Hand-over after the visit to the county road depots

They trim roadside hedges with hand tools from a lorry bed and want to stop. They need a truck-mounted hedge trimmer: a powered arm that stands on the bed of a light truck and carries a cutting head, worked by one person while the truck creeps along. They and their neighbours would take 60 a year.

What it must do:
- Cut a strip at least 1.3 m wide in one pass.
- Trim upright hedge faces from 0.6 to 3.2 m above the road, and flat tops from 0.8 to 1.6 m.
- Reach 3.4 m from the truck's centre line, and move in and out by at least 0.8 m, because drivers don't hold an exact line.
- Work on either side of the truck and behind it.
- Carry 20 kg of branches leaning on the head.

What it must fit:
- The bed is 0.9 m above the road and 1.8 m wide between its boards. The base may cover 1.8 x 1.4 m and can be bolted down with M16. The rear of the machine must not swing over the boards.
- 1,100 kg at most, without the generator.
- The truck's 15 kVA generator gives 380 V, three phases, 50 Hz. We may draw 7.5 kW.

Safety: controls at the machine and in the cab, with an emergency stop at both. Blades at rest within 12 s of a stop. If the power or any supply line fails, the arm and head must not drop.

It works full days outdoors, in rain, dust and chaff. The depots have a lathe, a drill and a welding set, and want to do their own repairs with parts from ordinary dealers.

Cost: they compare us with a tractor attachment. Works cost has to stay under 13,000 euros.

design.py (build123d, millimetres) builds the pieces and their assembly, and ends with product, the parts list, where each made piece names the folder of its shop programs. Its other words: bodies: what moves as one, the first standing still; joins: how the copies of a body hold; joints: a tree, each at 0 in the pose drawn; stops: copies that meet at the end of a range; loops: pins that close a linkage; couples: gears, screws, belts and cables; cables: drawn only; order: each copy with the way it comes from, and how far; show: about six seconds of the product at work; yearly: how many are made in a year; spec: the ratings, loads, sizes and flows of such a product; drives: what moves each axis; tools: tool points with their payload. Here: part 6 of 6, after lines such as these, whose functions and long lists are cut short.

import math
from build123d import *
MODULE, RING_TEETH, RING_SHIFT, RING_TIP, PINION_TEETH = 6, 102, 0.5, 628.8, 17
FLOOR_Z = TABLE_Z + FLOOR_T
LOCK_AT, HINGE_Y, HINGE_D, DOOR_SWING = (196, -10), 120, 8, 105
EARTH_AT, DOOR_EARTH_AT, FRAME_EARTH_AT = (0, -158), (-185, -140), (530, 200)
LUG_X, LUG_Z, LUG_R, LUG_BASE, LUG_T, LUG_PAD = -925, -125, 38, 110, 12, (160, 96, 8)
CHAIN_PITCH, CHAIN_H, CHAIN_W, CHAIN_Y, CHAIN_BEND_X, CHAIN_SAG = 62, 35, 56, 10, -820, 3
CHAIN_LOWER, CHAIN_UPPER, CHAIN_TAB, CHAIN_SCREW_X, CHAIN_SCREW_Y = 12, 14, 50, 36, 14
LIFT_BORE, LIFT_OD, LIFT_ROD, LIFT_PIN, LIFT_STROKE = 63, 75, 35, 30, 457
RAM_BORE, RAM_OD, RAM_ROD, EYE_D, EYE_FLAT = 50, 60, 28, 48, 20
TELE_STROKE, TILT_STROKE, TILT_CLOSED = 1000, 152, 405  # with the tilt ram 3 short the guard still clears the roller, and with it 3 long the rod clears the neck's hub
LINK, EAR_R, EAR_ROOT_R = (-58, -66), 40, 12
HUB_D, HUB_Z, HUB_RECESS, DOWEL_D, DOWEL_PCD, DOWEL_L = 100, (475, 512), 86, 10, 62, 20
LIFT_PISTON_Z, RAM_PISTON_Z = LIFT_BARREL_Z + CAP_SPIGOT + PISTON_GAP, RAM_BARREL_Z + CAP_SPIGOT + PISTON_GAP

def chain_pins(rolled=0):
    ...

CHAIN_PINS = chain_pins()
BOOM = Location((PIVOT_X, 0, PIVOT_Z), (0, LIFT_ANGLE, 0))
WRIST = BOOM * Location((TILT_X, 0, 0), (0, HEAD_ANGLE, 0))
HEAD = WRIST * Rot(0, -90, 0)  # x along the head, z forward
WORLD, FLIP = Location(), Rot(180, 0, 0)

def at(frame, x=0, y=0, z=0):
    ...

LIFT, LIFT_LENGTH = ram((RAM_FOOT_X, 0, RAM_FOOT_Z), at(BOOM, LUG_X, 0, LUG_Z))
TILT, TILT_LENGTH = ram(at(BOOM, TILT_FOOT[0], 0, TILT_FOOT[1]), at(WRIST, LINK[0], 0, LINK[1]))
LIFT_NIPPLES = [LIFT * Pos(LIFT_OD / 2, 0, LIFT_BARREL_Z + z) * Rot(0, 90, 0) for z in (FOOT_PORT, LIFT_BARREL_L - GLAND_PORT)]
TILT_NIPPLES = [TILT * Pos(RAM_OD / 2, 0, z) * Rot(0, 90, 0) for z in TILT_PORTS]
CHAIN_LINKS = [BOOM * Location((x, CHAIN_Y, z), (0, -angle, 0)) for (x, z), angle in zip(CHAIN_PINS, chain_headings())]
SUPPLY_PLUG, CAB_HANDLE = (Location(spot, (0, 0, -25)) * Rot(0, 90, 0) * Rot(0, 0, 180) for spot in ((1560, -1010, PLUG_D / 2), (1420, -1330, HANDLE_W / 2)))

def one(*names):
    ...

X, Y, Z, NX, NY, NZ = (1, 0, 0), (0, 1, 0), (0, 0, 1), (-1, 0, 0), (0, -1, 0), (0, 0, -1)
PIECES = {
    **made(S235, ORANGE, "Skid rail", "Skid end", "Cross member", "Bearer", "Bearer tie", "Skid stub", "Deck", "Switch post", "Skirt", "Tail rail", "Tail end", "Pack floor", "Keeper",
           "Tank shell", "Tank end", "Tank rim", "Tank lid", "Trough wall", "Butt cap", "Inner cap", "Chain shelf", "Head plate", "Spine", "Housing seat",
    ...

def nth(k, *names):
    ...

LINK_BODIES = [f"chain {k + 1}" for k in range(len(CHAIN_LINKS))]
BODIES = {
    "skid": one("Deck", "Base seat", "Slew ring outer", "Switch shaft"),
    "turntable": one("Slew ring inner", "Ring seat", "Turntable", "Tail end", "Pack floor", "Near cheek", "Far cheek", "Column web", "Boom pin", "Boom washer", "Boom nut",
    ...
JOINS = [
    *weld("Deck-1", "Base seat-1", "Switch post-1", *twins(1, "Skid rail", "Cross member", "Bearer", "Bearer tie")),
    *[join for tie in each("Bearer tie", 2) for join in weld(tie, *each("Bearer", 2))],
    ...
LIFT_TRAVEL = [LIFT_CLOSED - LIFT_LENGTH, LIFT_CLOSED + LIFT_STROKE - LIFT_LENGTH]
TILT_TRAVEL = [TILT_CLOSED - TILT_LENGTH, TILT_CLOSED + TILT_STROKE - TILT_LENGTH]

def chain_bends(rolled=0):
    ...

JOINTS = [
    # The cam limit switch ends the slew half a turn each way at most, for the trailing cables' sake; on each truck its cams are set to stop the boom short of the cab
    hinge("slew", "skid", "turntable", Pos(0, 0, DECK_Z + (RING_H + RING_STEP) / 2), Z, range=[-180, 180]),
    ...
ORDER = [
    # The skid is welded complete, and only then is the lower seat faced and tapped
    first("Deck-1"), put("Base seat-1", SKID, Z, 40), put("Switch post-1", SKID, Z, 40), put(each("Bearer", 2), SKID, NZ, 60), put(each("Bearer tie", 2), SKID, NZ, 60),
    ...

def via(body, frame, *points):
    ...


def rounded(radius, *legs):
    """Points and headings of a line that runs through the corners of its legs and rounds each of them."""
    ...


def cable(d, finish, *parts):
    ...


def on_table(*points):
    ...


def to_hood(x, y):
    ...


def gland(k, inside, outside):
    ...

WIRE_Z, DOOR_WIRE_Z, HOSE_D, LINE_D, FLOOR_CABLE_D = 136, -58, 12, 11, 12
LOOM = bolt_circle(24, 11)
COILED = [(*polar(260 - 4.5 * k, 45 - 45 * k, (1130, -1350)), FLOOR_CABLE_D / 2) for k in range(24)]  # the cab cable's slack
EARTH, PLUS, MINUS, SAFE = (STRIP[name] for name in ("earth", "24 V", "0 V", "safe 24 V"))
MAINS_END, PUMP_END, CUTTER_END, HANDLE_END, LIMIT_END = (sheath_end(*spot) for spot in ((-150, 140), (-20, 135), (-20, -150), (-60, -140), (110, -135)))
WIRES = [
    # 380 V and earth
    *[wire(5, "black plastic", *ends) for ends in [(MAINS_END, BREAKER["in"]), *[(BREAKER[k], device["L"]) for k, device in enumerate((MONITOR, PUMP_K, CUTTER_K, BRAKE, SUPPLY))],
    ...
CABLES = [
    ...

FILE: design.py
    cable(FLOOR_CABLE_D, "#b9b4a6 rubber", rounded(150, HANDLE_END, gland(2, 50, 10), gland(2, -32, 85), on_table((5, -385, 260), (110, -400, 200)),
                                                via("skid", WORLD, (270, -660, 125), (400, -720, 6), (580, -750, 6), (950, -860, 6), *COILED, (1230, -1240, 20)),
                                                via("skid", CAB_HANDLE, (0, 0, -120), (0, 0, 0)))),
    cable(4, "green plastic", rounded(16, EARTH[-1], to_hood(*LOOM[9]), on_table((585, -245, 715), (585, FRAME_EARTH_AT[1], 715), (585, FRAME_EARTH_AT[1], 260), (*FRAME_EARTH_AT, 250),
                                                                                 (*FRAME_EARTH_AT, FLOOR_Z + 14)))),
    *WIRES,
]

OIL_BAR = 120
BLADE_RPM = 2860


def scene(k, slew, lift, tilt, rolled, before):
    """Half a second of work."""
    bend = range(CHAIN_LOWER - max(rolled, before), CHAIN_LOWER - min(rolled, before) + 4) if rolled != before else ()
    links = {body: now - drawn for n, (body, drawn, now) in enumerate(zip(LINK_BODIES, chain_bends(), chain_bends(rolled))) if n not in bend}
    move = {"slew": slew, "lift ram": lift, "tilt ram": tilt, "telescope": CHAIN_PINS[-1][0] - chain_pins(rolled)[-1][0], "upper blade": 360 * k, "lock": 90}
    return {"move": {**move, **links}, "seconds": 0.5, "steady": True}


POSES = [(-6, -45, 6, 0), (-16, -110, 13, 0), (-25, -165, 19, 0), (-28, -150, 10, 1), (-28, -110, -15, 2), (-28, -70, -49, 3), (-26, -65, -85, 4), (-18, -65, -113, 5),
         (-5, -65, -119, 6), (10, -65, -119, 6), (24, -65, -119, 6), (32, -65, -119, 6)]
SHOW = [scene(k, *pose, before[3]) for k, (before, pose) in enumerate(zip([(0, 0, 0, 0)] + POSES, POSES), 1)]

product = {
    "name": "Truck-mounted hedge trimmer with slewing telescopic boom",
    "yearly": 60,
    "pieces": PIECES,
    "bodies": BODIES,
    "joins": JOINS,
    "joints": JOINTS,
    "loops": [{"between": ["lift rod", "outer boom"], "at": at(BOOM, LUG_X, 0, LUG_Z), "axis": Y},
              {"between": ["tilt rod", "head"], "at": at(WRIST, LINK[0], 0, LINK[1]), "axis": Y},
              {"between": [LINK_BODIES[-1], "inner boom"], "at": at(CHAIN_LINKS[-1], CHAIN_PITCH), "axis": Y}],
    "couples": [{"follows": "pinion", "drive": "slew", "ratio": RING_TEETH / PINION_TEETH, "between": one("Pinion", "Slew ring outer")},
                {"follows": "lower blade", "drive": "upper blade", "between": ["Pulley-2", "Pulley-1"], "belt": "Belt-1"},
                *[{"follows": name, "drive": "upper blade", "between": [f"Idler wheel-{k}", "Pulley-1"], "belt": "Belt-1"} for k, name in enumerate(("upper idler", "lower idler"), 1)],
                {"follows": "roller", "drive": "telescope", "between": one("Roller", "Inner boom"), "friction": True}],
    "stops": [{"joint": "telescope", "at": 0, "between": one("Piston screw", "Ram cap")}, {"joint": "telescope", "at": TELE_STROKE, "between": one("Ram piston", "Ram gland")},
              {"joint": "lift ram", "at": LIFT_TRAVEL[0], "between": one("Lift rod", "Lift cap")}, {"joint": "lift ram", "at": LIFT_TRAVEL[1], "between": one("Lift piston", "Lift gland")},
              {"joint": "tilt ram", "at": TILT_TRAVEL[0], "between": nth(2, "Piston screw", "Ram cap")}, {"joint": "tilt ram", "at": TILT_TRAVEL[1], "between": nth(2, "Ram piston", "Ram gland")},
              {"joint": "door", "at": DOOR_SWING, "between": one("Door", "Hinge pin")}],
    # At 12 MPa the lift ram pushes 37 kN on a lever of 0.48 m or more; the tilt ram pushes 23 kN (peak) and pulls 16 kN (rated).
    # The telescope's relief of 4 MPa holds its push to 7.8 kN (rated), and it pulls 16 kN (peak).
    # The tilt ram works on a lever of 41 to 88 mm, and pushes to hold the head up. The slew motor gives 420 N m at 8 MPa.
    "drives": [{"joint": "slew", "by": one("Slew motor", "Slew shaft"), "rated": 2500, "peak": 2500, "speed": 9, "brake": True},
               {"joint": "lift ram", "by": one("Lift barrel", "Lift rod"), "rated": 37000, "peak": 37000, "speed": 55, "brake": True},
               {"joint": "telescope", "by": one("Telescope barrel", "Telescope rod"), "rated": 7800, "peak": 16000, "speed": 80, "brake": True},
               {"joint": "tilt ram", "by": one("Tilt barrel", "Tilt rod"), "rated": 16000, "peak": 23000, "speed": 15, "brake": True},
               {"joint": "upper blade", "by": one("Cutter motor", "Cutter rotor"), "rated": 10, "peak": 23, "speed": 6 * BLADE_RPM, "brake": True}],
    "tools": [{"on": "Spine-1", "at": at(HEAD, 0, 0, HUB_Z[1]), "payload_kg": 20}],  # branches that lean on the head; it carries nothing else
    "cables": CABLES,
    "order": ORDER,
    "show": SHOW,
    "spec": {"grams": 985000, "volts": 380, "watts": 7500,
             "loads": [{"in": barrel, "bar": OIL_BAR} for barrel in one("Lift barrel", "Telescope barrel", "Tilt barrel")],
             "flows": [{"of": "oil", "bar": OIL_BAR, "in": at(port, 0, 0, 2), "out": at(frame, bore / 2 - 3, 0, z), "bore": 5}
                       for port, frame, bore, z in ((LIFT_NIPPLES[0], LIFT, LIFT_BORE, LIFT_PISTON_Z + 100), (TILT_NIPPLES[0], TILT, RAM_BORE, RAM_PISTON_Z + 40))]},
}
